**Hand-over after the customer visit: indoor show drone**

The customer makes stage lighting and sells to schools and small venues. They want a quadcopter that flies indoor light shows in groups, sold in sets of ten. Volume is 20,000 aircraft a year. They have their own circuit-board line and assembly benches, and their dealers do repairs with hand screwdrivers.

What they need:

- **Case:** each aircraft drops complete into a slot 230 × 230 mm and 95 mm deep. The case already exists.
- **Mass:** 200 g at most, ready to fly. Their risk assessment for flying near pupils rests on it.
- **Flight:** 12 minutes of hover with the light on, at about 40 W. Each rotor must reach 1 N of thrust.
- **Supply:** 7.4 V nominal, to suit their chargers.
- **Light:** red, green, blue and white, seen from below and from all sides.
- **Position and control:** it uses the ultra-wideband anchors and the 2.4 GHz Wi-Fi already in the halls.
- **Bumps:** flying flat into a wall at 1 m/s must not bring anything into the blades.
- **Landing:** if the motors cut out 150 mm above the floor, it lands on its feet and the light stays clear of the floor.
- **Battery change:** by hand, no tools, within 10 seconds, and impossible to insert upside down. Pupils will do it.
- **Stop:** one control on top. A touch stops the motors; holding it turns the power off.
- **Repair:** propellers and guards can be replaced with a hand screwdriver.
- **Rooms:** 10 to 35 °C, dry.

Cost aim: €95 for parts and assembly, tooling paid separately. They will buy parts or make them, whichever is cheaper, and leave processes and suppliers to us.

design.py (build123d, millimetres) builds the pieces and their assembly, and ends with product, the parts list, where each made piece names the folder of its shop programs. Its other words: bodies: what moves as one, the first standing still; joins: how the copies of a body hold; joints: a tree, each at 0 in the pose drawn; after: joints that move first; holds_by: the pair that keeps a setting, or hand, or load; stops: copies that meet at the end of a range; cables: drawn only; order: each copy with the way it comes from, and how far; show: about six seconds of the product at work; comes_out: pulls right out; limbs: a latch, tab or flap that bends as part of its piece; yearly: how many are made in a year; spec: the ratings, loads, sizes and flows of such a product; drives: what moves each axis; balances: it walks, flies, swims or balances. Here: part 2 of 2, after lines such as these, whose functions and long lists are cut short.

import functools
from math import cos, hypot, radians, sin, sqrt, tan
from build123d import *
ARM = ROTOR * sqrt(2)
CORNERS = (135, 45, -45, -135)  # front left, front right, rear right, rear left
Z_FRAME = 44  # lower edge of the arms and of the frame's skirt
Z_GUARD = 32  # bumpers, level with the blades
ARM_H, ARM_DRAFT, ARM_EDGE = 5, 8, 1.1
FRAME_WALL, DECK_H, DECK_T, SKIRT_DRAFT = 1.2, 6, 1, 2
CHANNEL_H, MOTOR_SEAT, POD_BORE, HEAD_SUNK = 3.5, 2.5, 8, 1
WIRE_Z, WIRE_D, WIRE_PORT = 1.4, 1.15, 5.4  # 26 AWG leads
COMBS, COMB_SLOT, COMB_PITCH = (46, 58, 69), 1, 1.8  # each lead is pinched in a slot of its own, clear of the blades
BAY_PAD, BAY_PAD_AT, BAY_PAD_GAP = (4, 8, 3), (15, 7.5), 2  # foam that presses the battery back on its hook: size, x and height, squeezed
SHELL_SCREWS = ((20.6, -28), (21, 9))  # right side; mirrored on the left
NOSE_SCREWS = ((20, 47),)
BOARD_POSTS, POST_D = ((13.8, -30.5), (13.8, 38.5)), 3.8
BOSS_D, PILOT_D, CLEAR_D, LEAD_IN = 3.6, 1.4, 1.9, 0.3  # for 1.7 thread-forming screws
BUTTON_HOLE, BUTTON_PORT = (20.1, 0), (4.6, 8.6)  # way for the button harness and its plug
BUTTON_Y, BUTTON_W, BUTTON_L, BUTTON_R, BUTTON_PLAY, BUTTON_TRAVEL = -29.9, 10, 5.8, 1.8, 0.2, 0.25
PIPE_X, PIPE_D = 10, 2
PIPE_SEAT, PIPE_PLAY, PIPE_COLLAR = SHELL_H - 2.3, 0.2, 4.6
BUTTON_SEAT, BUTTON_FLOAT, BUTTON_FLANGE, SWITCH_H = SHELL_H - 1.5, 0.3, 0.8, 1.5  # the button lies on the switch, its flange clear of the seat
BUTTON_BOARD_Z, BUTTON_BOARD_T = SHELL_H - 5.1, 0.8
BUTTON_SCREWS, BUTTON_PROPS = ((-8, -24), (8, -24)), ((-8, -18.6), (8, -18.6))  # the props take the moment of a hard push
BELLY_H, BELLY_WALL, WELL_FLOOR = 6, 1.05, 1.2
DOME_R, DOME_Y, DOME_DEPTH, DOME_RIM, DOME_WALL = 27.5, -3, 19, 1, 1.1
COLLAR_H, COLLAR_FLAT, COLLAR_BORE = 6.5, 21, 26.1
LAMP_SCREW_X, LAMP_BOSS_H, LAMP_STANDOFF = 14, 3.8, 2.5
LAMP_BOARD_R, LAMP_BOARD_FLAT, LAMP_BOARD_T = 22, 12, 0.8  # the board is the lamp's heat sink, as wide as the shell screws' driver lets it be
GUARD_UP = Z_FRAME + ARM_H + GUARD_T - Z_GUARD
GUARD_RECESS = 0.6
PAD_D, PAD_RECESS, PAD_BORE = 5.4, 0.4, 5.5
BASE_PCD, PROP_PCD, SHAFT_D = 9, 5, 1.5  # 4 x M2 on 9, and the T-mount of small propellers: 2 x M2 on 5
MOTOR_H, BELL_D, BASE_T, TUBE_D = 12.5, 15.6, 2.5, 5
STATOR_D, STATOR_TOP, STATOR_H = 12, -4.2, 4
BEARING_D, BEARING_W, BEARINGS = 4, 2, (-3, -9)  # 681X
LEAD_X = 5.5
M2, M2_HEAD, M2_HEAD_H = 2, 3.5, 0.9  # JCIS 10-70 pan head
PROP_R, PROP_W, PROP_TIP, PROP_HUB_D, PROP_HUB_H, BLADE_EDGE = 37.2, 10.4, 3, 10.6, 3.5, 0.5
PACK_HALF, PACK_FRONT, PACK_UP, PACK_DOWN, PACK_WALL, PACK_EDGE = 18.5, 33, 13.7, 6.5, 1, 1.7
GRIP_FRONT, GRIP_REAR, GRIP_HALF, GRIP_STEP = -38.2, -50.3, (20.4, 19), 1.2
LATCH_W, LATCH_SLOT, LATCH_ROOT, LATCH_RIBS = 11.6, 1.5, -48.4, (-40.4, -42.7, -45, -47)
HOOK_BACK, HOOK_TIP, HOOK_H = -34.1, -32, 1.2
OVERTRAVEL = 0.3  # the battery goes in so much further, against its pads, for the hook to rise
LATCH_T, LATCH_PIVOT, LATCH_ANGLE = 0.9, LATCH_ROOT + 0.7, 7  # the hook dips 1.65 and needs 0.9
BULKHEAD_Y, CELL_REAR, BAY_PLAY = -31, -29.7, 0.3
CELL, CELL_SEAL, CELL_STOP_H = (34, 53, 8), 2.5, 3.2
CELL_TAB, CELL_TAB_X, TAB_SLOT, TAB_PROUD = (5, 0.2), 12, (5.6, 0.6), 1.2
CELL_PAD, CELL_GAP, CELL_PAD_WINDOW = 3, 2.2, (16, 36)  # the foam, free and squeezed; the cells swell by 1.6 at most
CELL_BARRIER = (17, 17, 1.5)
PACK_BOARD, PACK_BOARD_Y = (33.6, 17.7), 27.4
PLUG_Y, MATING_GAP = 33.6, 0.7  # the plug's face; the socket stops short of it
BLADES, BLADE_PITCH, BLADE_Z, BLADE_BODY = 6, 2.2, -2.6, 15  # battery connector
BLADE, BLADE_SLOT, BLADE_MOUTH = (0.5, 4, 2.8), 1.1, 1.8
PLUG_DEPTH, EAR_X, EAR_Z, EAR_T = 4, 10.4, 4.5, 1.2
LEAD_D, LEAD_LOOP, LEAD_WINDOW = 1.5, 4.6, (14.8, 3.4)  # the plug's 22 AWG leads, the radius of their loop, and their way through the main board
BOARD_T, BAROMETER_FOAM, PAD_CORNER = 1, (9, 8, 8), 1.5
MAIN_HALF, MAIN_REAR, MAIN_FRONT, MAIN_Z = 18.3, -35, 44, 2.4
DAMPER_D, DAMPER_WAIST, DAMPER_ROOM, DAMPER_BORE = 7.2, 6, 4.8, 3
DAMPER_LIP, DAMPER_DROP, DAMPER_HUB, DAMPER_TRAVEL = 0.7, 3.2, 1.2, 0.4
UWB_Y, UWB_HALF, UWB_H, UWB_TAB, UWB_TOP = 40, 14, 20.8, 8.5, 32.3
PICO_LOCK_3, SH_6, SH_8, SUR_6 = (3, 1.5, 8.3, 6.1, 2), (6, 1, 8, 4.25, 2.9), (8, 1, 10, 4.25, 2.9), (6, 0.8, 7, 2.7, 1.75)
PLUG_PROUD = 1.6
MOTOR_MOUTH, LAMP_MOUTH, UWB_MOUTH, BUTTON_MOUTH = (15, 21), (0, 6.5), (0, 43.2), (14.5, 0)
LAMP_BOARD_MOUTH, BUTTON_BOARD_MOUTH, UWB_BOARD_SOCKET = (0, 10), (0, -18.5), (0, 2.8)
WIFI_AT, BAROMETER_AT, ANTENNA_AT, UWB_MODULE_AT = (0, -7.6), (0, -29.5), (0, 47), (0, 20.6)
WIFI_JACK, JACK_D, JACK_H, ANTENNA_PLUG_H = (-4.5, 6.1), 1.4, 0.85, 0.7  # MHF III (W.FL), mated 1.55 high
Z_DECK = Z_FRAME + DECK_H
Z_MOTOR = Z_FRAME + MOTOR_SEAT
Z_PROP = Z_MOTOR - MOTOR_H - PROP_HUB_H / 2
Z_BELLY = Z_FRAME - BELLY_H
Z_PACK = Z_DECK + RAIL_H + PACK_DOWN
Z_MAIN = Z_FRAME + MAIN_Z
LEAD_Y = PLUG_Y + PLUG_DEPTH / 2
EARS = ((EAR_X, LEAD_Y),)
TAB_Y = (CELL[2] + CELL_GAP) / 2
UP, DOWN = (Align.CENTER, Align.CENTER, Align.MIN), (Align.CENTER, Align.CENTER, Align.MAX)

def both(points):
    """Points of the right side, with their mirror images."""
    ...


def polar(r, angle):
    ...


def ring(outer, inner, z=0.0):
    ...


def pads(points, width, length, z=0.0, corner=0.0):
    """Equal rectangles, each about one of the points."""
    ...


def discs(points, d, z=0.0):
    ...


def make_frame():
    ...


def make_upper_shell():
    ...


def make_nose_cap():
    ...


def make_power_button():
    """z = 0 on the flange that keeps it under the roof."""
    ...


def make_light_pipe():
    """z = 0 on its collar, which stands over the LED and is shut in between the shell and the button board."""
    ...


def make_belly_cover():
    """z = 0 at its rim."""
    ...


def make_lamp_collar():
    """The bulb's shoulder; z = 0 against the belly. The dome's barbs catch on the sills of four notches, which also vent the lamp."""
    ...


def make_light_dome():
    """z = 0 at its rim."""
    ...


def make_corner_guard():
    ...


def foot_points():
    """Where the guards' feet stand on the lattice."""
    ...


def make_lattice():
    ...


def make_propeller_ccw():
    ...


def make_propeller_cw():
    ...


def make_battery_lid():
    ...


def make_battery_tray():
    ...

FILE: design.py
def make_cell():
    """Pouch cell; z = 0 under it, y = 0 at its rear. Its tabs pass through the pack board and are soldered on its open front."""
    width, length, thick = CELL
    with BuildPart() as cell:
        Box(width, length, thick, align=(Align.CENTER, Align.MIN, Align.MIN))
        fillet(cell.edges().filter_by(Axis.Y), 2)
        with Locations((0, length, thick / 2)):
            Box(width - 4, CELL_SEAL, 0.6, align=(Align.CENTER, Align.MIN, Align.CENTER))
        with Locations(*[(x, length, thick / 2) for x in (-CELL_TAB_X, CELL_TAB_X)]):
            Box(CELL_TAB[0], PACK_BOARD_Y + BOARD_T + TAB_PROUD - CELL_REAR - length, CELL_TAB[1], align=(Align.CENTER, Align.MIN, Align.CENTER))
    return cell.part


def make_cell_pad():
    with BuildPart() as pad:  # a frame, into whose window the cells swell
        extrude(pads([(0, 0)], CELL[0] - 6, CELL[1] - 5, corner=PAD_CORNER), CELL_PAD)
        extrude(pads([(0, 0)], *CELL_PAD_WINDOW, corner=PAD_CORNER), CELL_PAD, mode=Mode.SUBTRACT)
    return pad.part


def foam_block(size):
    with BuildPart() as block:
        extrude(pads([(0, 0)], *size[:2], corner=PAD_CORNER), size[2])
    return block.part


def make_cell_barrier():
    """Closed-cell foam over the back of the pack board, between it and the cells' sealed edges."""
    return foam_block(CELL_BARRIER)


def make_bay_pad():
    """Microcellular foam; the pair presses with about 3 N."""
    return foam_block(BAY_PAD)


def blade_places():
    """Six blades; the wider gap beside the last one keys the pair."""
    return [((k - (BLADES - 1) / 2) * BLADE_PITCH + (0.3 if k == BLADES - 1 else -0.3), 0) for k in range(BLADES)]


def make_battery_socket():
    """Stands on the pack board, z toward the nose."""
    depth = PLUG_Y - MATING_GAP - PACK_BOARD_Y - BOARD_T
    side = [(BLADE_MOUTH / 2, 0), (BLADE_SLOT / 2, -0.6), (BLADE_SLOT / 2, -1), (BLADE[0] / 2, -1.8), (BLADE[0] / 2, -2.4), (BLADE_SLOT / 2, -3), (BLADE_SLOT / 2, -4)]
    with BuildPart() as socket:
        Box(BLADE_BODY, 4.6, depth, align=UP)
        with BuildSketch(Plane.XZ):
            with Locations(*[(x, depth) for x, _ in blade_places()]):
                Polygon(*side[::-1], *[(-x, z) for x, z in side], align=None)
        extrude(amount=BLADE[2] / 2 + 0.5, both=True, mode=Mode.SUBTRACT)
    return socket.part


def make_battery_plug():
    """Screwed to the frame by its ears, its foot in the deck's window; z = 0 on the deck, y = 0 on the face that the blades stand on."""
    level, (thick, length, high) = Z_PACK + BLADE_Z - Z_DECK, BLADE
    middle = (0, PLUG_DEPTH / 2)
    with BuildPart() as plug:
        extrude(pads([middle], BLADE_BODY, PLUG_DEPTH, -DECK_T, 0.5), DECK_T + level + 2.3)
        chamfer(plug.faces().sort_by(Axis.Z)[0].edges(), LEAD_IN)
        with BuildSketch(Plane.XY.offset(EAR_Z)):
            with Locations(middle):
                SlotCenterToCenter(2 * EAR_X, PLUG_DEPTH)
            add(discs(both([(EAR_X, middle[1])]), CLEAR_D), mode=Mode.SUBTRACT)
        extrude(amount=EAR_T, dir=(0, 0, 1))
        for x, _ in blade_places():  # pointed both ways
            for y, width, height in ((0, thick, high), (0.7 - length, thick, high), (-length, 0.2, high - 1.2)):
                with BuildSketch(Plane.XZ.offset(-y)):
                    with Locations((x, level)):
                        Rectangle(width, height)
            loft(ruled=True)
    return plug.part


# ---------------------------------------------------------------- motor: one bought unit

def make_motor_base():
    with BuildPart() as base:
        with BuildSketch():
            Circle(3.6)
            with PolarLocations(0, 2, 45, 180):
                SlotCenterToCenter(BASE_PCD, 3.6)
        extrude(amount=-BASE_T)
        Cylinder(TUBE_D / 2 + 0.4, -STATOR_TOP, align=DOWN)
        Cylinder(TUBE_D / 2, -BEARINGS[1], align=DOWN)
        CounterBoreHole(BEARING_D / 2 - 0.4, BEARING_D / 2, -BEARINGS[0])
        extrude(discs([(0, 0)], BEARING_D, BEARINGS[1]), BEARING_W, mode=Mode.SUBTRACT)
        with PolarLocations(BASE_PCD / 2, 4, 45):
            Hole(M2 / 2, BASE_T)
    return base.part


def make_motor_stator():
    """Laminations with nine teeth."""
    with BuildPart() as stator:
        with BuildSketch(Plane.XY.offset(STATOR_TOP)):
            add(ring(STATOR_D / 2, STATOR_D / 2 - 0.6))
            with PolarLocations(STATOR_D / 2, 9, 20):
                Rectangle(2, 0.9, mode=Mode.SUBTRACT)
            add(ring(TUBE_D / 2 + 0.8, TUBE_D / 2))
            with PolarLocations(4.3, 9):
                Rectangle(2.6, 1.2)
        extrude(amount=STATOR_H, dir=(0, 0, -1))
    return stator.part


def make_motor_winding():
    """Nine coils, the links between them, and the sleeved joint where the three leads begin."""
    with BuildPart() as coil:
        with BuildSketch(Plane.YZ.offset(3.4)):
            with Locations((0, STATOR_TOP - STATOR_H / 2)):
                SlotOverall(STATOR_H + 1.6, 2.3, rotation=90)
                Rectangle(1.2, STATOR_H, mode=Mode.SUBTRACT)
        extrude(amount=1.8)
    with BuildPart() as winding:
        with PolarLocations(0, 9):
            add(coil.part)
        extrude(ring(5, 4.2, STATOR_TOP + 0.4), 0.6)
        extrude(pads([(-LEAD_X + 0.6, 0)], 1.2, 3 * WIRE_D + 0.2, STATOR_TOP + 0.8), -STATOR_TOP - 1.3)
    return winding.part


def make_motor_bearing():
    """Outer ring with its shields."""
    with BuildPart() as outer:
        extrude(ring(BEARING_D / 2, 1.2), BEARING_W)
        extrude(ring(1.7, 1.2, 0.3), BEARING_W - 0.6, mode=Mode.SUBTRACT)
    return outer.part


def make_motor_shaft():
    """Shaft with the bearings' inner rings and balls, and the clip on its end."""
    with BuildPart() as shaft:
        extrude(discs([(0, 0)], SHAFT_D, -0.2), 0.5 - MOTOR_H - PROP_HUB_H)
        chamfer(shaft.edges().sort_by(Axis.Z)[0], 0.3)
        for z in BEARINGS:
            extrude(discs([(0, 0)], 2.2, z), BEARING_W)
            extrude(discs([polar(1.35, a) for a in range(0, 360, 60)], 0.62, z + 0.7), 0.6)
        extrude(discs([(0, 0)], 3, BEARINGS[0] + BEARING_W + 0.1), 0.3)
    return shaft.part


def make_motor_bell():
    with BuildPart() as bell:
        extrude(discs([(0, 0)], BELL_D, -MOTOR_H), BASE_T)
        chamfer(bell.edges().sort_by(Axis.Z)[0], 1)
        extrude(ring(BELL_D / 2 - 1.2, 4, BASE_T - MOTOR_H), -1.4, mode=Mode.SUBTRACT)
        with BuildSketch(Plane.XY.offset(-MOTOR_H)):
            add(ring(BELL_D / 2 - 1.4, 4.2))
            with PolarLocations(5, 6):
                Rectangle(4, 1.2, mode=Mode.SUBTRACT)
        extrude(amount=BASE_T, dir=(0, 0, 1), mode=Mode.SUBTRACT)
        extrude(discs([(0, 0)], 2.2, BASE_T - MOTOR_H), MOTOR_H - BASE_T + BEARINGS[1])
        Hole(SHAFT_D / 2)
        with PolarLocations(PROP_PCD / 2, 4):
            Hole(M2 / 2)
    return bell.part


def make_motor_flux_ring():
    with BuildPart() as flux:
        extrude(ring(BELL_D / 2, BELL_D / 2 - 0.5, BASE_T - MOTOR_H), MOTOR_H - BASE_T + STATOR_TOP + 0.6)
    return flux.part


def make_motor_magnets():
    """Twelve arc magnets on their film of glue."""
    with BuildPart() as magnets:
        with BuildSketch(Plane.XY.offset(STATOR_TOP + 0.3)):
            add(ring(BELL_D / 2 - 0.5, STATOR_D / 2 + 0.2))
            with PolarLocations(STATOR_D / 2 + 0.5, 12):
                Rectangle(1.2, 0.6, mode=Mode.SUBTRACT)
        extrude(amount=STATOR_H + 0.6, dir=(0, 0, -1))
    return magnets.part


# ---------------------------------------------------------------- boards and what sits on them

def make_main_board():
    with BuildPart() as board:
        with BuildSketch() as plan:
            add(pads([(0, (MAIN_FRONT + MAIN_REAR) / 2)], 2 * MAIN_HALF, MAIN_FRONT - MAIN_REAR, corner=3))
            add(pads([(MAIN_HALF, BUTTON_MOUTH[1])], 2 * (MAIN_HALF - BUTTON_MOUTH[0] - 1), 6, corner=1), mode=Mode.SUBTRACT)
            add(pads([(0, LEAD_Y)], *LEAD_WINDOW, corner=1), mode=Mode.SUBTRACT)
            add(discs(both(BOARD_POSTS), DAMPER_WAIST), mode=Mode.SUBTRACT)
        extrude(amount=BOARD_T, dir=(0, 0, 1))
    return board.part


def make_uwb_board():
    """Stands across the nose, y upward; the tab carries the antenna into the crown."""
    with BuildPart() as board:
        with BuildSketch() as plan:
            Rectangle(2 * UWB_HALF, UWB_H, align=(Align.CENTER, Align.MIN))
            Rectangle(2 * UWB_TAB, UWB_TOP, align=(Align.CENTER, Align.MIN))
            fillet(plan.vertices(), 1)
        extrude(amount=BOARD_T, dir=(0, 0, 1))
    return board.part


def make_lamp_board():
    with BuildPart() as board:
        with BuildSketch():
            Circle(LAMP_BOARD_R)
            add(pads([(0, LAMP_BOARD_FLAT + LAMP_BOARD_R / 2)], 2 * LAMP_BOARD_R, LAMP_BOARD_R), mode=Mode.SUBTRACT)
            add(discs(both([(LAMP_SCREW_X, 0)]), CLEAR_D), mode=Mode.SUBTRACT)
        extrude(amount=LAMP_BOARD_T, dir=(0, 0, 1))
    return board.part


def make_button_board():
    rear, front = BUTTON_Y - 3.3, BUTTON_BOARD_MOUTH[1] + 1.1
    with BuildPart() as board:
        extrude(pads([(0, (rear + front) / 2)], 2 * PIPE_X + 5, front - rear, corner=1), BUTTON_BOARD_T)
        extrude(discs(BUTTON_SCREWS, 1.4), BUTTON_BOARD_T, mode=Mode.SUBTRACT)
    return board.part


def make_pack_board():
    with BuildPart() as board:
        with BuildSketch():
            RectangleRounded(*PACK_BOARD, 1)
            with GridLocations(2 * CELL_TAB_X, 2 * TAB_Y, 2, 2):  # plated slots for the cells' tabs
                SlotOverall(*TAB_SLOT, mode=Mode.SUBTRACT)
        extrude(amount=BOARD_T, dir=(0, 0, 1))
    return board.part


def make_board_damper():
    """A cup of 30 Shore A silicone; z = 0 under the board. Its lips hold the board, its hub sits on the post, and the thin skirt and floor between them give."""
    lip, waist, room, bore = (d / 2 for d in (DAMPER_D, DAMPER_WAIST, DAMPER_ROOM, DAMPER_BORE))
    top, end = BOARD_T + DAMPER_LIP, -DAMPER_DROP - DAMPER_HUB
    floor = end + DAMPER_TRAVEL + 0.2
    with BuildPart() as damper:
        with BuildSketch(Plane.XZ) as section:
            Polygon((bore, end), (bore + 0.5, end), (bore + 0.5, floor), (waist, floor), (waist, -DAMPER_LIP), (lip, -DAMPER_LIP), (lip, 0), (waist, 0), (waist, BOARD_T), (lip, BOARD_T),
                    (lip, top), (room, top), (room, -DAMPER_DROP), (bore, -DAMPER_DROP), align=None)
            fillet(section.vertices().filter_by(lambda v: v.Y in (top, -DAMPER_LIP) and v.X > waist + 0.1), 0.35)
        revolve(axis=Axis.Z)
    return damper.part


def make_barometer_foam():
    """Open-celled. It is stuck to the belly, and its bare end lies against the barometer."""
    return foam_block(BAROMETER_FOAM)


def make_socket(kind):
    """A wire-to-board socket: z = 0 on the board, its mouth at y = 0 facing +y, with a keyway and two catch windows."""
    ways, pitch, width, depth, height = kind
    with BuildPart() as socket:
        Box(width, depth, height, align=(Align.CENTER, Align.MAX, Align.MIN))
        with Locations((0, 0, height / 2)):
            Box(width - 1, depth - 0.7, height - 0.6, align=(Align.CENTER, Align.MAX, Align.CENTER), mode=Mode.SUBTRACT)
            Box(0.7, 1.5, height, align=(Align.MIN, Align.MAX, Align.MIN), mode=Mode.SUBTRACT)
        with Locations((0, -1.2, height / 2)):
            Box(width, 1, 0.7, mode=Mode.SUBTRACT)
    return socket.part


def make_plug(kind):
    """The plug."""
    ways, pitch, width, depth, height = kind
    side = width / 2 - 0.52
    with BuildPart() as plug:
        with Locations((0, 0, height / 2)):
            Box(2 * side, depth - 0.7, height - 0.64, align=(Align.CENTER, Align.MAX, Align.CENTER))
            Box(width - 0.4, PLUG_PROUD, height - 0.2, align=(Align.CENTER, Align.MIN, Align.CENTER))
        with Locations((0.1, 0, height / 2)):
            Box(0.5, 1.4, height / 2 - 0.1, align=(Align.MIN, Align.MAX, Align.MIN))
        with BuildSketch(Plane.XY.offset(height / 2 - 0.3)):
            Polygon((side, -1.65), (side + 0.35, -0.9), (side + 0.35, -0.72), (-side - 0.35, -0.72), (-side - 0.35, -0.9), (-side, -1.65), align=None)
        extrude(amount=0.6)
    return plug.part


def make_wifi_module():
    """ESP32-S3-MINI-1U: substrate, shield can and MHF III jack."""
    with BuildPart() as module:
        Box(15.4, 15.4, 0.8, align=UP)
        with BuildSketch(Plane.XY.offset(0.8)):
            Rectangle(14, 14)
            add(pads([WIFI_JACK], 5.2, 4), mode=Mode.SUBTRACT)
        extrude(amount=1.6, dir=(0, 0, 1))
        extrude(discs([WIFI_JACK], JACK_D, 0.8), JACK_H)
    return module.part


def make_antenna_plug():
    """MHF III plug; z = 0 on top of the jack, its lead leaves toward +y."""
    grip = 0.6
    with BuildPart() as plug:
        extrude(discs([(0, 0)], 2, -grip), grip + ANTENNA_PLUG_H)
        extrude(pads([(0, 1.4)], 1.2, 2.8, -0.3), 0.3 + ANTENNA_PLUG_H)
        extrude(discs([(0, 0)], JACK_D - 0.04, -grip), grip, mode=Mode.SUBTRACT)
    return plug.part


def make_wifi_antenna():
    with BuildPart() as film:
        Box(24, 6, 0.2, align=UP)
        with Locations((WIFI_JACK[0], -1, 0)):
            Box(1.6, 2, 1.2, align=UP)  # the lead's solder joint
    return film.part


def make_uwb_module():
    """DWM1000: substrate, shield can and chip antenna."""
    with BuildPart() as module:
        Box(13, 23, 0.8, align=UP)
        extrude(pads([(0, -4.5)], 11.4, 12.4, 0.8), 2.1)
        extrude(pads([(0, 7.2)], 6, 8, 0.8), 1)
    return module.part


def make_switch_case():
    with BuildPart() as case:
        Box(5.2, 5.2, 0.8, align=UP)
        chamfer(case.edges().filter_by(Axis.Z), 1)
        extrude(discs([(0, 0)], 2.1, 0.5 - BUTTON_TRAVEL), 1, mode=Mode.SUBTRACT)
    return case.part


def make_switch_stem():
    with BuildPart() as stem:
        extrude(discs([(0, 0)], 2, 0.5), SWITCH_H - 0.5)
    return stem.part


# ---------------------------------------------------------------- screws

def make_screw(d, length, head, high, tip=0.0, flange=0.0):
    """A pan head screw with a cross recess; z = 0 under its head."""
    with BuildPart() as screw:
        Cylinder(head / 2, high, align=UP)
        fillet(screw.edges().sort_by(Axis.Z)[-1], high / 3)
        if flange:
            Cylinder(flange / 2, 0.4, align=UP)
        Cylinder(d / 2, length, align=DOWN)
        with Locations((0, 0, -length)):
            Cylinder(d / 2, tip or 0.25, align=UP, mode=Mode.SUBTRACT)
            Cone(0.15 if tip else d / 2 - 0.25, d / 2, tip or 0.25, align=UP)
        with BuildSketch(Plane.XY.offset(high)):
            with PolarLocations(0, 2, 0, 180):
                Rectangle(0.5 * head, 0.12 * head)
        extrude(amount=0.6 * high, dir=(0, 0, -1), mode=Mode.SUBTRACT)
    return screw.part


def make_tapping(d, length, flange=0.0):
    return make_screw(d, length, round(1.9 * d, 1), 0.83 * d, 0.8 * d, flange)


# ---------------------------------------------------------------- places

FLIP = Rot(0, 180, 0)
UPRIGHT = Location(Plane((0, 0, 0), x_dir=(-1, 0, 0), z_dir=(0, 1, 0)))  # a board on edge, its parts toward the nose
ROTORS = [Location((*polar(ARM, angle), 0), (0, 0, angle)) for angle in CORNERS]
MOTORS = [at * Pos(0, 0, Z_MOTOR) for at in ROTORS]
SIDES = ((-1, 1), (1, 1), (1, -1), (-1, -1))
PACK_MIDDLE = (PACK_UP - PACK_DOWN) / 2
CELL_Z = (PACK_WALL - PACK_DOWN, PACK_WALL - PACK_DOWN + CELL[2] + CELL_GAP)
AT_LAMP_BOARD = Pos(0, DOME_Y, Z_BELLY - LAMP_STANDOFF) * FLIP
AT_UWB_BOARD = Pos(0, UWB_Y, Z_DECK) * UPRIGHT
AT_PACK_BOARD = Pos(0, PACK_BOARD_Y, Z_PACK + PACK_MIDDLE) * UPRIGHT
AT_BUTTON_BOARD = Pos(0, 0, Z_DECK + BUTTON_BOARD_Z)
AT_SWITCH = AT_BUTTON_BOARD * Pos(0, BUTTON_Y, BUTTON_BOARD_T)
AT_WIFI = Pos(*WIFI_AT, Z_MAIN) * FLIP
AT_ANTENNA_PLUG = AT_WIFI * Pos(*WIFI_JACK, 0.8 + JACK_H) * Rot(0, 0, 90)
AT_ANTENNA = Pos(*ANTENNA_AT, Z_BELLY + BELLY_WALL)
MOTOR_SOCKETS = [Pos(sx * MOTOR_MOUTH[0], sy * MOTOR_MOUTH[1], Z_MAIN) * Rot(0, 0, -90 * sx) * FLIP for sx, sy in SIDES]
LAMP_SOCKETS = [Pos(*LAMP_MOUTH, Z_MAIN) * FLIP, AT_LAMP_BOARD * Pos(*LAMP_BOARD_MOUTH, LAMP_BOARD_T)]
UWB_SOCKETS = [Pos(*UWB_MOUTH, Z_MAIN) * FLIP, AT_UWB_BOARD * Pos(UWB_BOARD_SOCKET[0], UWB_BOARD_SOCKET[1] + SH_8[4] / 2, BOARD_T + SH_8[3]) * Rot(90, 0, 0)]
BUTTON_SOCKETS = [Pos(*BUTTON_MOUTH, Z_MAIN) * Rot(0, 0, -90) * FLIP, AT_BUTTON_BOARD * Pos(*BUTTON_BOARD_MOUTH, BUTTON_BOARD_T)]

if __name__ == "__main__":
    guard, cw, ccw, damper, cell = make_corner_guard(), make_propeller_cw(), make_propeller_ccw(), make_board_damper(), make_cell()
    base, stator, winding, bearing = make_motor_base(), make_motor_stator(), make_motor_winding(), make_motor_bearing()
    shaft, bell, flux_ring, magnets = make_motor_shaft(), make_motor_bell(), make_motor_flux_ring(), make_motor_magnets()
    sockets, plugs = ({kind: make(kind) for kind in (PICO_LOCK_3, SH_6, SH_8, SUR_6)} for make in (make_socket, make_plug))
    m2x4, m2x6 = (make_screw(M2, length, M2_HEAD, M2_HEAD_H) for length in (4, 6))
    short_screw, lamp_screw, shell_screw = (make_tapping(1.7, length) for length in (5, 8, 12))
    bay_pad = make_bay_pad()
    board_screw, button_screw = make_tapping(1.7, 4, flange=5), make_tapping(1.2, 3.5)
    assembly = Compound(children=[
        Location((0, 0, Z_FRAME)) * make_frame(),  # Frame-1
        Location((0, 0, Z_DECK)) * make_upper_shell(),  # Upper shell-1
        Location((0, 0, Z_DECK)) * make_nose_cap(),  # Nose cap-1
        Location((0, 0, Z_FRAME)) * make_belly_cover(),  # Belly cover-1
        *[Pos(x, y, Z_FRAME - WELL_FLOOR) * FLIP * shell_screw for x, y in both(SHELL_SCREWS + NOSE_SCREWS)],  # Shell screw
        Location((0, BUTTON_Y, Z_DECK + BUTTON_SEAT - BUTTON_FLOAT)) * make_power_button(),  # Power button-1
        Location((PIPE_X, BUTTON_Y, Z_DECK + PIPE_SEAT - PIPE_PLAY)) * make_light_pipe(),  # Light pipe-1
        AT_BUTTON_BOARD * make_button_board(),  # Button board-1
        AT_SWITCH * make_switch_case(),  # Switch case-1
        AT_SWITCH * make_switch_stem(),  # Switch stem-1
        *[AT_BUTTON_BOARD * Pos(x, y) * FLIP * button_screw for x, y in BUTTON_SCREWS],  # Button board screw
        Location((0, DOME_Y, Z_BELLY)) * make_lamp_collar(),  # Lamp collar-1
        Location((0, DOME_Y, Z_BELLY - COLLAR_H)) * make_light_dome(),  # Light dome-1
        AT_LAMP_BOARD * make_lamp_board(),  # Lamp board-1
        *[AT_LAMP_BOARD * Pos(x, 0, LAMP_BOARD_T) * lamp_screw for x in (-LAMP_SCREW_X, LAMP_SCREW_X)],  # Lamp screw
        Location((0, 0, Z_MAIN)) * make_main_board(),  # Main board-1
        *[Pos(x, y, Z_MAIN) * damper for x, y in both(BOARD_POSTS)],  # Board damper
        *[Pos(x, y, Z_MAIN - DAMPER_DROP - DAMPER_HUB) * FLIP * board_screw for x, y in both(BOARD_POSTS)],  # Board screw
        Pos(*BAROMETER_AT, Z_BELLY + BELLY_WALL) * make_barometer_foam(),  # Barometer foam-1
        Pos(0, PLUG_Y, Z_DECK) * make_battery_plug(),  # Battery plug-1
        *[Pos(x, y, Z_DECK + EAR_Z + EAR_T) * short_screw for x, y in both(EARS)],  # Plug screw
        *[Pos(x, PACK_FRONT + BAY_PAD_GAP, Z_DECK + z) * Rot(90, 0, 0) * bay_pad for x, z in both([BAY_PAD_AT])],  # Bay pad
        AT_WIFI * make_wifi_module(),  # WiFi module-1
        AT_ANTENNA_PLUG * make_antenna_plug(),  # Antenna plug-1
        AT_ANTENNA * make_wifi_antenna(),  # WiFi antenna-1
        AT_UWB_BOARD * make_uwb_board(),  # UWB board-1
        AT_UWB_BOARD * Pos(*UWB_MODULE_AT, BOARD_T) * make_uwb_module(),  # UWB module-1
        *[at * sockets[PICO_LOCK_3] for at in MOTOR_SOCKETS],  # Motor socket
        *[at * plugs[PICO_LOCK_3] for at in MOTOR_SOCKETS],  # Motor plug
        *[at * sockets[SH_6] for at in LAMP_SOCKETS],  # Lamp socket
        *[at * plugs[SH_6] for at in LAMP_SOCKETS],  # Lamp plug
        UWB_SOCKETS[0] * sockets[SH_8],  # UWB socket-1
        UWB_SOCKETS[1] * sockets[SH_8],  # UWB upright socket-1
        *[at * plugs[SH_8] for at in UWB_SOCKETS],  # UWB plug
        *[at * sockets[SUR_6] for at in BUTTON_SOCKETS],  # Button socket
        *[at * plugs[SUR_6] for at in BUTTON_SOCKETS],  # Button plug
        *[at * base for at in MOTORS],  # Motor base
        *[at * stator for at in MOTORS],  # Motor stator
        *[at * winding for at in MOTORS],  # Motor winding
        *[at * Pos(0, 0, z) * bearing for at in MOTORS for z in BEARINGS],  # Motor bearing
        *[at * shaft for at in MOTORS],  # Motor shaft
        *[at * bell for at in MOTORS],  # Motor bell
        *[at * flux_ring for at in MOTORS],  # Motor flux ring
        *[at * magnets for at in MOTORS],  # Motor magnets
        *[at * Pos(*polar(BASE_PCD / 2, a), Z_FRAME + ARM_H - HEAD_SUNK) * m2x4 for at in ROTORS for a in (45, 225)],  # Motor screw
        *[at * Pos(0, 0, Z_PROP) * cw for at in ROTORS[::2]],  # Propeller CW
        *[at * Pos(0, 0, Z_PROP) * ccw for at in ROTORS[1::2]],  # Propeller CCW
        *[at * Pos(0, y, Z_PROP - PROP_HUB_H / 2) * FLIP * m2x6 for at in ROTORS for y in (-PROP_PCD / 2, PROP_PCD / 2)],  # Propeller screw
        *[at * Pos(0, 0, Z_GUARD) * guard for at in ROTORS],  # Corner guard
        *[at * Pos(*polar(BASE_PCD / 2, a), Z_GUARD + GUARD_UP - GUARD_RECESS) * m2x6 for at in ROTORS for a in (-45, 135)],  # Guard screw
        Location() * make_lattice(),  # Lattice-1
        *[Pos(x, y, PAD_BORE) * FLIP * short_screw for x, y in foot_points()],  # Lattice screw
        Location((0, 0, Z_PACK)) * make_battery_lid(),  # Battery lid-1
        Location((0, 0, Z_PACK)) * make_battery_tray(),  # Battery tray-1
        *[Pos(0, CELL_REAR, Z_PACK + z) * cell for z in CELL_Z],  # Cell
        Pos(0, CELL_REAR + CELL[1] / 2, Z_PACK + CELL_Z[1] - CELL_GAP) * make_cell_pad(),  # Cell pad-1
        AT_PACK_BOARD * make_pack_board(),  # Pack board-1
        AT_PACK_BOARD * FLIP * make_cell_barrier(),  # Cell barrier-1
        AT_PACK_BOARD * Pos(0, BLADE_Z - PACK_MIDDLE, BOARD_T) * Rot(0, 0, 180) * make_battery_socket(),  # Battery socket-1
    ])


# ---------------------------------------------------------------- the product

def copies(name, *numbers):
    return [f"{name}-{n}" for n in numbers]


def every(name, count):
    return copies(name, *range(1, count + 1))


def made(name, material, finish, **more):
    return {name: {"folder": name.lower().replace(" ", "_"), "material": material, "finish": finish, **more}}


def bought(what, material, finish, grams, **more):
    return {"bought": what, "material": material, "finish": finish, "grams": grams, **more}


def tapped(points, top, depth):
    return [{"male": False, "d": M2, "pitch": 0.4, "from": [x, y, top], "to": [x, y, top - depth]} for x, y in points]


def m2_screw(length):
    thread = {"male": True, "d": M2, "pitch": 0.4, "from": [0, 0, 0], "to": [0, 0, -length]}
    return bought(f"pan head screw M2x{length}, JCIS 10-70, cross recess, with a nylon locking patch", "steel", "nickel steel", 0.05 + 0.02 * length, threads=[thread])


def point(at, local, way):
    """A point of a cable and its direction, given in the coordinates of a placed piece."""
    start = (at * Pos(*local)).position
    return ["airframe", list(start), list((at * Pos(Vector(local) + Vector(way))).position - start)]


def at_plug(socket, kind, across, way):
    """Where a wire leaves (1) or enters (-1) the back of a plug."""
    return point(socket, (across, PLUG_PROUD, kind[4] / 2), (0, way, 0))

def motor_leads(n):
    level, socket = WIRE_Z - MOTOR_SEAT, MOTOR_SOCKETS[n]
    way = ((ARM - LEAD_X, WIRE_D), (COMBS[-1] + 0.5, COMB_PITCH), (COMBS[0] - 1, COMB_PITCH), (33, PICO_LOCK_3[1]))  # distance from the middle, pitch
    return [{"d": WIRE_D, "finish": "black silicone", "through": [
        *[point(MOTORS[n], (u - ARM, k * pitch, level), (-1, 0, 0)) for u, pitch in way], at_plug(socket, PICO_LOCK_3, k * PICO_LOCK_3[1], -1)]} for k in (-1, 0, 1)]


def stations(*stops):
    return [["airframe", list(place), way] for place, way in stops]


def battery_lead(k):
    """From the plug's foot down through the main board's window, and in a free loop back up to its solder hole."""
    x, turn = blade_places()[k][0], Z_MAIN - 1.5
    way = (((x, LEAD_Y, Z_DECK - DECK_T), BELOW), ((x, LEAD_Y, turn), BELOW), ((x, LEAD_Y - LEAD_LOOP, turn - LEAD_LOOP), BEHIND),
           ((x, LEAD_Y - 2 * LEAD_LOOP, turn), ABOVE), ((x, LEAD_Y - 2 * LEAD_LOOP, Z_MAIN), ABOVE))
    d, colour = {0: (LEAD_D, "red"), 1: (LEAD_D, "red"), 3: (0.8, "yellow")}.get(k, (LEAD_D, "black"))
    return {"d": d, "finish": f"{colour} silicone", "through": stations(*way)}


def ribbon(sockets, kind, d, loop):
    """Wires side by side between two plugs that both face the nose, through a service loop of (y, z, direction)."""
    wires = []
    for k in range(kind[0]):
        x = (k - (kind[0] - 1) / 2) * kind[1]
        a, b = (at_plug(socket, kind, 0, 1)[1][1:] for socket in sockets)
        way = [((x, y, z), heading) for y, z, heading in ((*a, AHEAD), *loop, (*b, BEHIND))]
        wires.append({"d": d, "finish": ("red pvc", "black pvc", "white pvc")[min(k, 2)], "through": stations(*way)})
    return wires


def button_wire(k):
    """From the main board through a loop in the belly, up the channel on the right of the bay, and over the battery to the button board."""
    across = (k - (SUR_6[0] - 1) / 2) * SUR_6[1]
    side, y, over = BUTTON_HOLE[0], BUTTON_HOLE[1] + across, Z_DECK + BUTTON_BOARD_Z + BUTTON_BOARD_T + SUR_6[4] / 2
    low = Z_BELLY + 3.4
    way = (((side - 2.6, y, Z_FRAME), BELOW), ((side - 2.6, y, low), BELOW), ((side - 1.3, y, low - 1.3), RIGHT), ((side, y, low), ABOVE),
           ((side, y, Z_DECK), ABOVE), ((side, y, over - 4.5), ABOVE), ((side - 3.5, y, over - 1), LEFT))
    return {"d": 0.4, "finish": ("black", "green", "white", "yellow", "blue", "red")[k] + " pvc",
            "through": [at_plug(BUTTON_SOCKETS[0], SUR_6, across, 1), *stations(*way), at_plug(BUTTON_SOCKETS[1], SUR_6, -across, -1)]}


def antenna_lead():
    """100 long and laid round the radio, so that the belly can lie beside the aircraft while it is plugged."""
    x, y, z = 10.3, WIFI_AT[1], Z_BELLY + 2.5
    way = (((x, y + 3.1, Z_FRAME + 0.2), BEHIND), ((x, y, Z_FRAME - 0.2), BEHIND), ((0, y - x, z), LEFT), ((-x, y, z), AHEAD), ((1.5 - x, LEAD_Y - 2, z), AHEAD))
    return {"d": 0.8, "finish": "grey pvc", "through": [point(AT_ANTENNA_PLUG, (0, 2.8, 0.2), AHEAD), *stations(*way), point(AT_ANTENNA, (WIFI_JACK[0], -2, 0.7), AHEAD)]}


NAMES = ("front left", "front right", "rear right", "rear left")
MOTOR = "brushless outrunner motor 1204, 5000 rpm/V, 7.4 V, 5 A, 9N12P"
SWITCH = "tactile switch Alps SKQG 5.2 x 5.2 x 1.5, 12 V 50 mA, 1.6 N"
PROPELLERS = ["Propeller CW-1", "Propeller CCW-1", "Propeller CW-2", "Propeller CCW-2"]
FIXED = [[f"Motor {part}-{n}" for part in ("base", "stator", "winding")] + copies("Motor bearing", 2 * n - 1, 2 * n) for n in range(1, 5)]
TURNING = [[f"Motor {part}-{n}" for part in ("bell", "shaft", "flux ring", "magnets")] for n in range(1, 5)]
ON_MAIN_BOARD = [*every("Motor socket", 4), "Lamp socket-1", "UWB socket-1", "Button socket-1", "WiFi module-1"]
ABOVE, BELOW, AHEAD, BEHIND, RIGHT, LEFT = [0, 0, 1], [0, 0, -1], [0, 1, 0], [0, -1, 0], [1, 0, 0], [-1, 0, 0]
# service loops: the lamp's harness folds forward in the belly, the UWB board's stands up in the nose; each is about 40 long
LAMP_LOOP = ((20.5, Z_BELLY + 5.8, AHEAD), (22.6, Z_BELLY + 3.7, BELOW), (20.5, Z_BELLY + 1.6, BEHIND), (14.8, Z_BELLY + 1.6, BEHIND), (12.7, Z_BELLY - 0.5, BELOW), (12.7, Z_BELLY - 2, BELOW))
UWB_LOOP = ((51.4, Z_DECK - 1, ABOVE), (52.7, Z_DECK + 10.5, ABOVE), (50.8, Z_DECK + 12.4, BEHIND), (48.9, Z_DECK + 10.5, BELOW), (48.9, Z_DECK + 4.8, BELOW))
BLACK = "#262626 plastic"


def put(what, way, travel):
    return {"put": what if isinstance(what, list) else [what], "from": way, "travel": travel}


product = {
    "name": "Indoor show quadcopter",
    "yearly": 20000,
    "pieces": {
        **made("Frame", "PA6-GF30", "#2c2c2c plastic"),
        **made("Upper shell", "PC-ABS", "#303030 plastic"),
        **made("Nose cap", "PC-ABS", "#141414 gloss plastic"),
        **made("Belly cover", "PC-ABS", "#303030 plastic"),
        **made("Power button", "ABS", "#383838 plastic"),
        **made("Light pipe", "PC", "clear"),
        **made("Lamp collar", "PC", "#f0f0f0 plastic"),  # an opal grade that lets the light through
        **made("Light dome", "PC", "#f0f0f0 plastic"),  # an opal grade that lets the light through
        **made("Corner guard", "PP", BLACK),  # an impact copolymer
        **made("Lattice", "PP", "#202020 plastic"),  # an impact copolymer
        **made("Propeller CW", "PA6", "#1a1a1a gloss plastic"),
        **made("Propeller CCW", "PA6", "#1a1a1a gloss plastic"),
        **made("Battery lid", "PC-ABS V0", "#303030 plastic"),
        **made("Battery tray", "PC-ABS V0", "#303030 plastic"),
        **made("Board damper", "silicone", "blue silicone"),
        **made("Barometer foam", "foam", "black foam"),
        **made("Cell pad", "foam", "black foam"),
        **made("Cell barrier", "foam", "black foam"),
        **made("Bay pad", "foam", "black foam"),
        **made("Main board", "FR4", "green"),
        **made("UWB board", "FR4", "green"),
        **made("Lamp board", "FR4", "white"),
        **made("Button board", "FR4", "green"),
        **made("Pack board", "FR4", "green"),
        "Motor base": bought(MOTOR, "aluminium", "black anodised aluminium", 0.6, threads=tapped([polar(BASE_PCD / 2, a) for a in CORNERS], 0, BASE_T)),
        "Motor stator": bought(MOTOR, "steel", "green paint", 1.3),
        "Motor winding": bought(MOTOR, "copper", "copper", 0.9),
        "Motor bearing": bought(MOTOR, "steel", "steel", 0.07),
        "Motor shaft": bought(MOTOR, "steel", "steel", 0.3),
        "Motor bell": bought(MOTOR, "aluminium", "aluminium", 0.6, threads=tapped([polar(PROP_PCD / 2, a + 45) for a in CORNERS], BASE_T - MOTOR_H, BASE_T)),
        "Motor flux ring": bought(MOTOR, "steel", "blackened steel", 1.1),
        "Motor magnets": bought(MOTOR, "neodymium", "nickel steel", 1.1),
        "Cell": bought("lithium polymer pouch cell 803453, 3.7 V 1500 mAh 15C", "lithium polymer", "aluminium", 28),
        "Battery plug": bought("blade battery header with mounting ears, 6 ways, 2.2 pitch, 10 A a blade", "PA6", "black plastic", 0.9),
        "Battery socket": bought("blade battery receptacle, 6 ways, 2.2 pitch, 10 A a contact", "PA6", "black plastic", 0.7),
        "WiFi module": bought("Wi-Fi module ESP32-S3-MINI-1U, 3.3 V", "FR4", "nickel steel", 1.1),
        "WiFi antenna": bought("2.4 GHz film antenna 24 x 6 with 0.81 x 100 coaxial lead", "PET", "black plastic", 0.1),
        "Antenna plug": bought("coaxial plug I-PEX MHF III (W.FL) for 0.81 lead", "brass", "gold", 0.05),
        "UWB module": bought("UWB ranging module DWM1000, 3.3 V", "FR4", "nickel steel", 1.4),
        "Switch case": bought(SWITCH, "PA6", "steel", 0.05),
        "Switch stem": bought(SWITCH, "PA6", "black plastic", 0.01),
        "Motor socket": bought("socket Molex Pico-Lock 504050-0391, 3 ways, 3.5 A", "PA6", "black plastic", 0.12),
        "Motor plug": bought("plug Molex Pico-Lock 504051-0301, 3 ways, 3.5 A", "PA6", "black plastic", 0.08),
        "Lamp socket": bought("socket JST SM06B-SRSS-TB, 6 ways, 1 A", "PA6", "white plastic", 0.1),
        "Lamp plug": bought("plug JST SHR-06V-S, 6 ways, 1 A", "PA6", "white plastic", 0.06),
        "UWB socket": bought("socket JST SM08B-SRSS-TB, 8 ways, 1 A", "PA6", "white plastic", 0.15),
        "UWB upright socket": bought("socket JST BM08B-SRSS-TB, 8 ways, 1 A", "PA6", "white plastic", 0.15),
        "UWB plug": bought("plug JST SHR-08V-S, 8 ways, 1 A", "PA6", "white plastic", 0.1),
        "Button socket": bought("socket JST SM06B-SURS-TF, 6 ways, 0.5 A", "PA6", "white plastic", 0.04),
        "Button plug": bought("plug JST 06SUR-32S, 6 ways, 0.5 A", "PA6", "white plastic", 0.03),
        "Motor screw": m2_screw(4),
        "Propeller screw": m2_screw(6),
        "Guard screw": m2_screw(6),
        "Shell screw": {"bought": "TAPPING 1.7x12"},
        "Lamp screw": {"bought": "TAPPING 1.7x8"},
        "Lattice screw": {"bought": "TAPPING 1.7x5"},
        "Plug screw": {"bought": "TAPPING 1.7x5"},
        "Button board screw": {"bought": "TAPPING 1.2x3.5"},
        "Board screw": bought("flange head thread-forming screw 1.7x4, cross recess", "steel", "zinc steel", 0.15,
                              threads=[{"male": True, "d": 1.7, "pitch": -0.75, "from": [0, 0, 0], "to": [0, 0, -4]}]),
    },
    "bodies": {
        "airframe": ["Frame-1"],
        **{f"{name} rotor": [*TURNING[n], PROPELLERS[n], *copies("Propeller screw", 2 * n + 1, 2 * n + 2)] for n, name in enumerate(NAMES)},
        "battery": ["Battery lid-1", "Battery tray-1", "Cell-1", "Cell-2", "Cell pad-1", "Cell barrier-1", "Pack board-1", "Battery socket-1"],
        "button": ["Power button-1", "Switch stem-1"],  # the button only pushes the stem, and can lift 0.3 off it
    },
    "joins": [
        ["Light dome-1", "Lamp collar-1", "snap"],
        ["Battery lid-1", "Battery tray-1", "weld"],  # ultrasonic; the tray's energy director is drawn unmelted, sunk in the lid's rim
        ["Cell pad-1", "Cell-1", "glue"],  # self-adhesive; drawn free, and squeezed by 27% between the cells
        ["Cell barrier-1", "Pack board-1", "glue"],
        *[[pad, "Frame-1", "glue"] for pad in every("Bay pad", 2)],  # drawn free, and squeezed by a third by the battery
        ["Barometer foam-1", "Belly cover-1", "glue"],
        ["WiFi antenna-1", "Belly cover-1", "glue"],
        ["Antenna plug-1", "WiFi module-1", "press"],  # the plug's slit ring clicks into a groove of the jack
        ["Power button-1", "Switch stem-1", "rests"],  # its flange keeps it in when the aircraft is turned over
        *[[part, "Main board-1", "solder"] for part in ON_MAIN_BOARD],
        *[[part, "UWB board-1", "solder"] for part in ("UWB module-1", "UWB upright socket-1")],
        *[[part, "Button board-1", "solder"] for part in ("Switch case-1", "Button socket-2")],
        *[[part, "Pack board-1", "solder"] for part in ("Cell-1", "Cell-2", "Battery socket-1")],
        ["Lamp socket-2", "Lamp board-1", "solder"],
        # only the motor plugs have a latch; the others hold by friction and two small detents
        *[[f"{kind} plug-{n}", f"{kind} socket-{n}", "snap"] for kind, count in (("Motor", 4), ("Lamp", 2), ("Button", 2), ("UWB", 1)) for n in range(1, count + 1)],
        ["UWB plug-2", "UWB upright socket-1", "snap"],
    ],
    "joints": [
        # front left and rear right turn clockwise, seen from above
        *[{"name": name, "type": "hinge", "on": "airframe", "moves": f"{name} rotor", "at": [*polar(ARM, CORNERS[n]), Z_MOTOR - MOTOR_H / 2], "axis": ABOVE if n % 2 else BELOW}
          for n, name in enumerate(NAMES)],
        {"name": "battery", "type": "slide", "on": "airframe", "moves": "battery", "at": [0, 0, Z_PACK], "axis": BEHIND, "range": [-OVERTRAVEL, 75], "comes_out": True,
         "after": {"latch": LATCH_ANGLE}, "holds_by": ["Battery lid-1", "Upper shell-1"]},
        {"name": "button", "type": "slide", "on": "airframe", "moves": "button", "at": [0, BUTTON_Y, Z_DECK + BUTTON_SEAT], "axis": BELOW, "range": [0, BUTTON_TRAVEL],
         "holds_by": ["Switch stem-1", "Switch case-1"]},
    ],
    # the latch bends all along its thinned arm, and comes to its post with the hook some 1.6 down
    "limbs": [{"name": "latch", "of": "Battery lid-1", "box": [[-LATCH_W / 2 - 0.3, LATCH_PIVOT, PACK_UP - 2], [LATCH_W / 2 + 0.3, HOOK_TIP + 0.3, PACK_UP + 3]],
               "at": [0, LATCH_PIVOT, Z_PACK + PACK_UP + GRIP_STEP - LATCH_T / 2], "axis": [-1, 0, 0], "range": [0, LATCH_ANGLE]}],
    "stops": [
        {"joint": "battery", "at": -OVERTRAVEL, "between": ["Battery tray-1", "Frame-1"]},
        {"joint": "latch", "at": LATCH_ANGLE, "between": ["Battery lid-1", "Battery tray-1"]},
        {"joint": "button", "at": BUTTON_TRAVEL, "between": ["Switch stem-1", "Switch case-1"]},
    ],
    # 1.9 mN m an ampere; hover takes 3.7 mN m at 18,000 rpm, and full throttle gives twice the weight
    # the ratings hold only in the propeller's wind, which cools the open motor
    "drives": [{"joint": name, "by": [f"Motor stator-{n}", f"Motor magnets-{n}"], "rated": 0.005, "peak": 0.007, "speed": 150000, "brake": False} for n, name in enumerate(NAMES, 1)],
    "balances": True,
    # Rails
    #   VBAT  7.4 V (8.4 full), 5.5 A in hover, 16 A peak: two cells > pack board (20 A fuse, protection from 26 A, balancing, thermistor) > keyed blade connector on the frame
    #         > two 22 AWG silicone leads a pole > main board
    #   3V3   0.7 A: step-down converter U7 on the main board, latched on and off by the push-button controller U10, so that no processor's reset drops it
    #   4V2   0.53 A: step-down converter U1 on the lamp board, which regulates down to a pack of 5 V
    # Loads and inputs
    #   four motors, 2.2 A in hover and 4 A peak each (3.3 A rms in a lead): a MOSFET bridge (5 A) with its processor U1 to U4 > Pico-Lock plug > three 26 AWG leads under the arm;
    #     back EMF stands for an encoder, the bridge brakes, and the throttle is capped by the pack's measured voltage
    #   lamp, VBAT 0.4 A: a current sink for each colour on the lamp board, pulsed by the processor > six-wire harness through the belly
    #   UWB module, 3V3 0.2 A: SPI > eight-wire harness through the deck
    #   power and stop button, status LED and compass (I2C), on the button board in the tail: six-wire harness beside the battery;
    #     a touch asks the flight processor to stop the motors, and after 0.7 s held U10 itself drops 3V3, and with it the bridges' gate drive
    #   inertial unit, barometer, flash memory and Wi-Fi module: on the main board; film antenna on a coaxial lead
    "cables": [
        *[lead for n in range(4) for lead in motor_leads(n)],
        *[battery_lead(k) for k in (0, 1, 3, 4, 5)],  # the third blade is the charger's balance tap
        *ribbon(LAMP_SOCKETS, SH_6, 0.7, LAMP_LOOP),
        *ribbon(UWB_SOCKETS, SH_8, 0.6, UWB_LOOP),
        *[button_wire(k) for k in range(SUR_6[0])],
        antenna_lead(),
    ],
    # every plug is on its leads beforehand, and a harness's free end is threaded through its opening as the piece comes in
    "order": [
        {"put": ["Frame-1"]},
        *[put(FIXED[n] + TURNING[n], BELOW, 20) for n in range(4)],
        put(every("Motor screw", 8), ABOVE, 10),
        {"group": "main board", "steps": [
            {"put": ["Main board-1"]}, put(ON_MAIN_BOARD, BELOW, 5), put(every("Board damper", 4), BELOW, 5)]},
        put("@main board", BELOW, 20),
        put(every("Board screw", 4), BELOW, 10),
        put("Battery plug-1", ABOVE, 25),  # its leads are then soldered from above, through the deck's window
        put(every("Plug screw", 2), ABOVE, 15),
        put(every("Bay pad", 2), BEHIND, 5),
        *[{"put": [f"Motor plug-{n}"], "path": [[5.5 * sx, 0, 0], [0, 0, -10]]} for n, (sx, _) in enumerate(SIDES, 1)],
        {"put": ["Lamp plug-1"], "path": [[0, 4, 0], [0, 0, -10]]},
        {"group": "UWB board", "steps": [{"put": ["UWB board-1"]}, put(["UWB module-1", "UWB upright socket-1"], AHEAD, 8), put("UWB plug-2", AHEAD, 8)]},
        put("@UWB board", ABOVE, 15),
        {"put": ["UWB plug-1"], "path": [[0, 4, 0], [0, 0, -10]]},
        put("Nose cap-1", ABOVE, 40),
        {"group": "shell", "steps": [
            {"put": ["Upper shell-1"]}, put(["Light pipe-1", "Power button-1"], BELOW, 30),
            {"group": "button board", "steps": [
                {"put": ["Button board-1"]}, put(["Switch case-1", "Switch stem-1"], ABOVE, 5), put("Button socket-2", ABOVE, 5), put("Button plug-2", AHEAD, 5)]},
            put("@button board", BELOW, 30), put(every("Button board screw", 2), BELOW, 30)]},
        put("@shell", ABOVE, 40),
        {"put": ["Button plug-1"], "path": [[2.5, 0, 0], [0, 0, -10]]},
        put("Antenna plug-1", BELOW, 10),
        {"group": "belly", "steps": [{"put": ["Belly cover-1"]}, put(["WiFi antenna-1", "Barometer foam-1"], ABOVE, 10)]},
        put("@belly", BELOW, 20),
        put("Lamp collar-1", BELOW, 15),
        {"group": "lamp board", "steps": [{"put": ["Lamp board-1"]}, put("Lamp socket-2", BELOW, 5)]},
        put("@lamp board", BELOW, 15),
        put(every("Lamp screw", 2), BELOW, 15),
        {"put": ["Lamp plug-2"], "path": [[0, 4, 0], [0, 0, -10]]},
        put(every("Shell screw", 6), BELOW, 30),
        put("Light dome-1", BELOW, 10),
        put(PROPELLERS, BELOW, 10),
        put(every("Propeller screw", 8), BELOW, 10),
        *[put(f"Corner guard-{n}", [*polar(1, angle), 0], 40) for n, angle in enumerate(CORNERS, 1)],
        put(every("Guard screw", 8), ABOVE, 10),
        put("Lattice-1", BELOW, 10),
        put(every("Lattice screw", 8), BELOW, 10),
        {"group": "battery", "steps": [
            {"put": ["Battery tray-1"]},
            {"group": "cells", "steps": [
                {"put": ["Cell-1"]}, put("Cell pad-1", ABOVE, 5), put("Cell-2", ABOVE, 10),
                {"group": "pack board", "steps": [{"put": ["Pack board-1"]}, put("Battery socket-1", AHEAD, 8), put("Cell barrier-1", BEHIND, 5)]}, put("@pack board", AHEAD, 10)]},
            put("@cells", ABOVE, 20), put("Battery lid-1", ABOVE, 20)]},
        put("@battery", BEHIND, 75),
    ],
    "show": [
        {"move": {"latch": LATCH_ANGLE}, "seconds": 0.2},
        {"move": {"battery": 45}, "seconds": 0.6},
        {"move": {"battery": 0}, "seconds": 0.6},
        {"move": {"latch": 0}, "seconds": 0.2},
        {"move": {"button": BUTTON_TRAVEL}, "seconds": 0.2},
        {"move": {"button": 0}, "light": True, "seconds": 0.2},
        {"move": {name: 540 for name in NAMES}, "light": True, "seconds": 1.2},
        {"move": {name: 3960 for name in NAMES}, "light": True, "seconds": 3.2, "steady": True},
    ],
    "spec": {"size": [213, 213, 86], "grams": 180, "volts": 7.4, "watts": 40, "run_hours": 0.2,
             "loads": [{"on": name, "newtons": 1, "way": ABOVE} for name in PROPELLERS]},
}
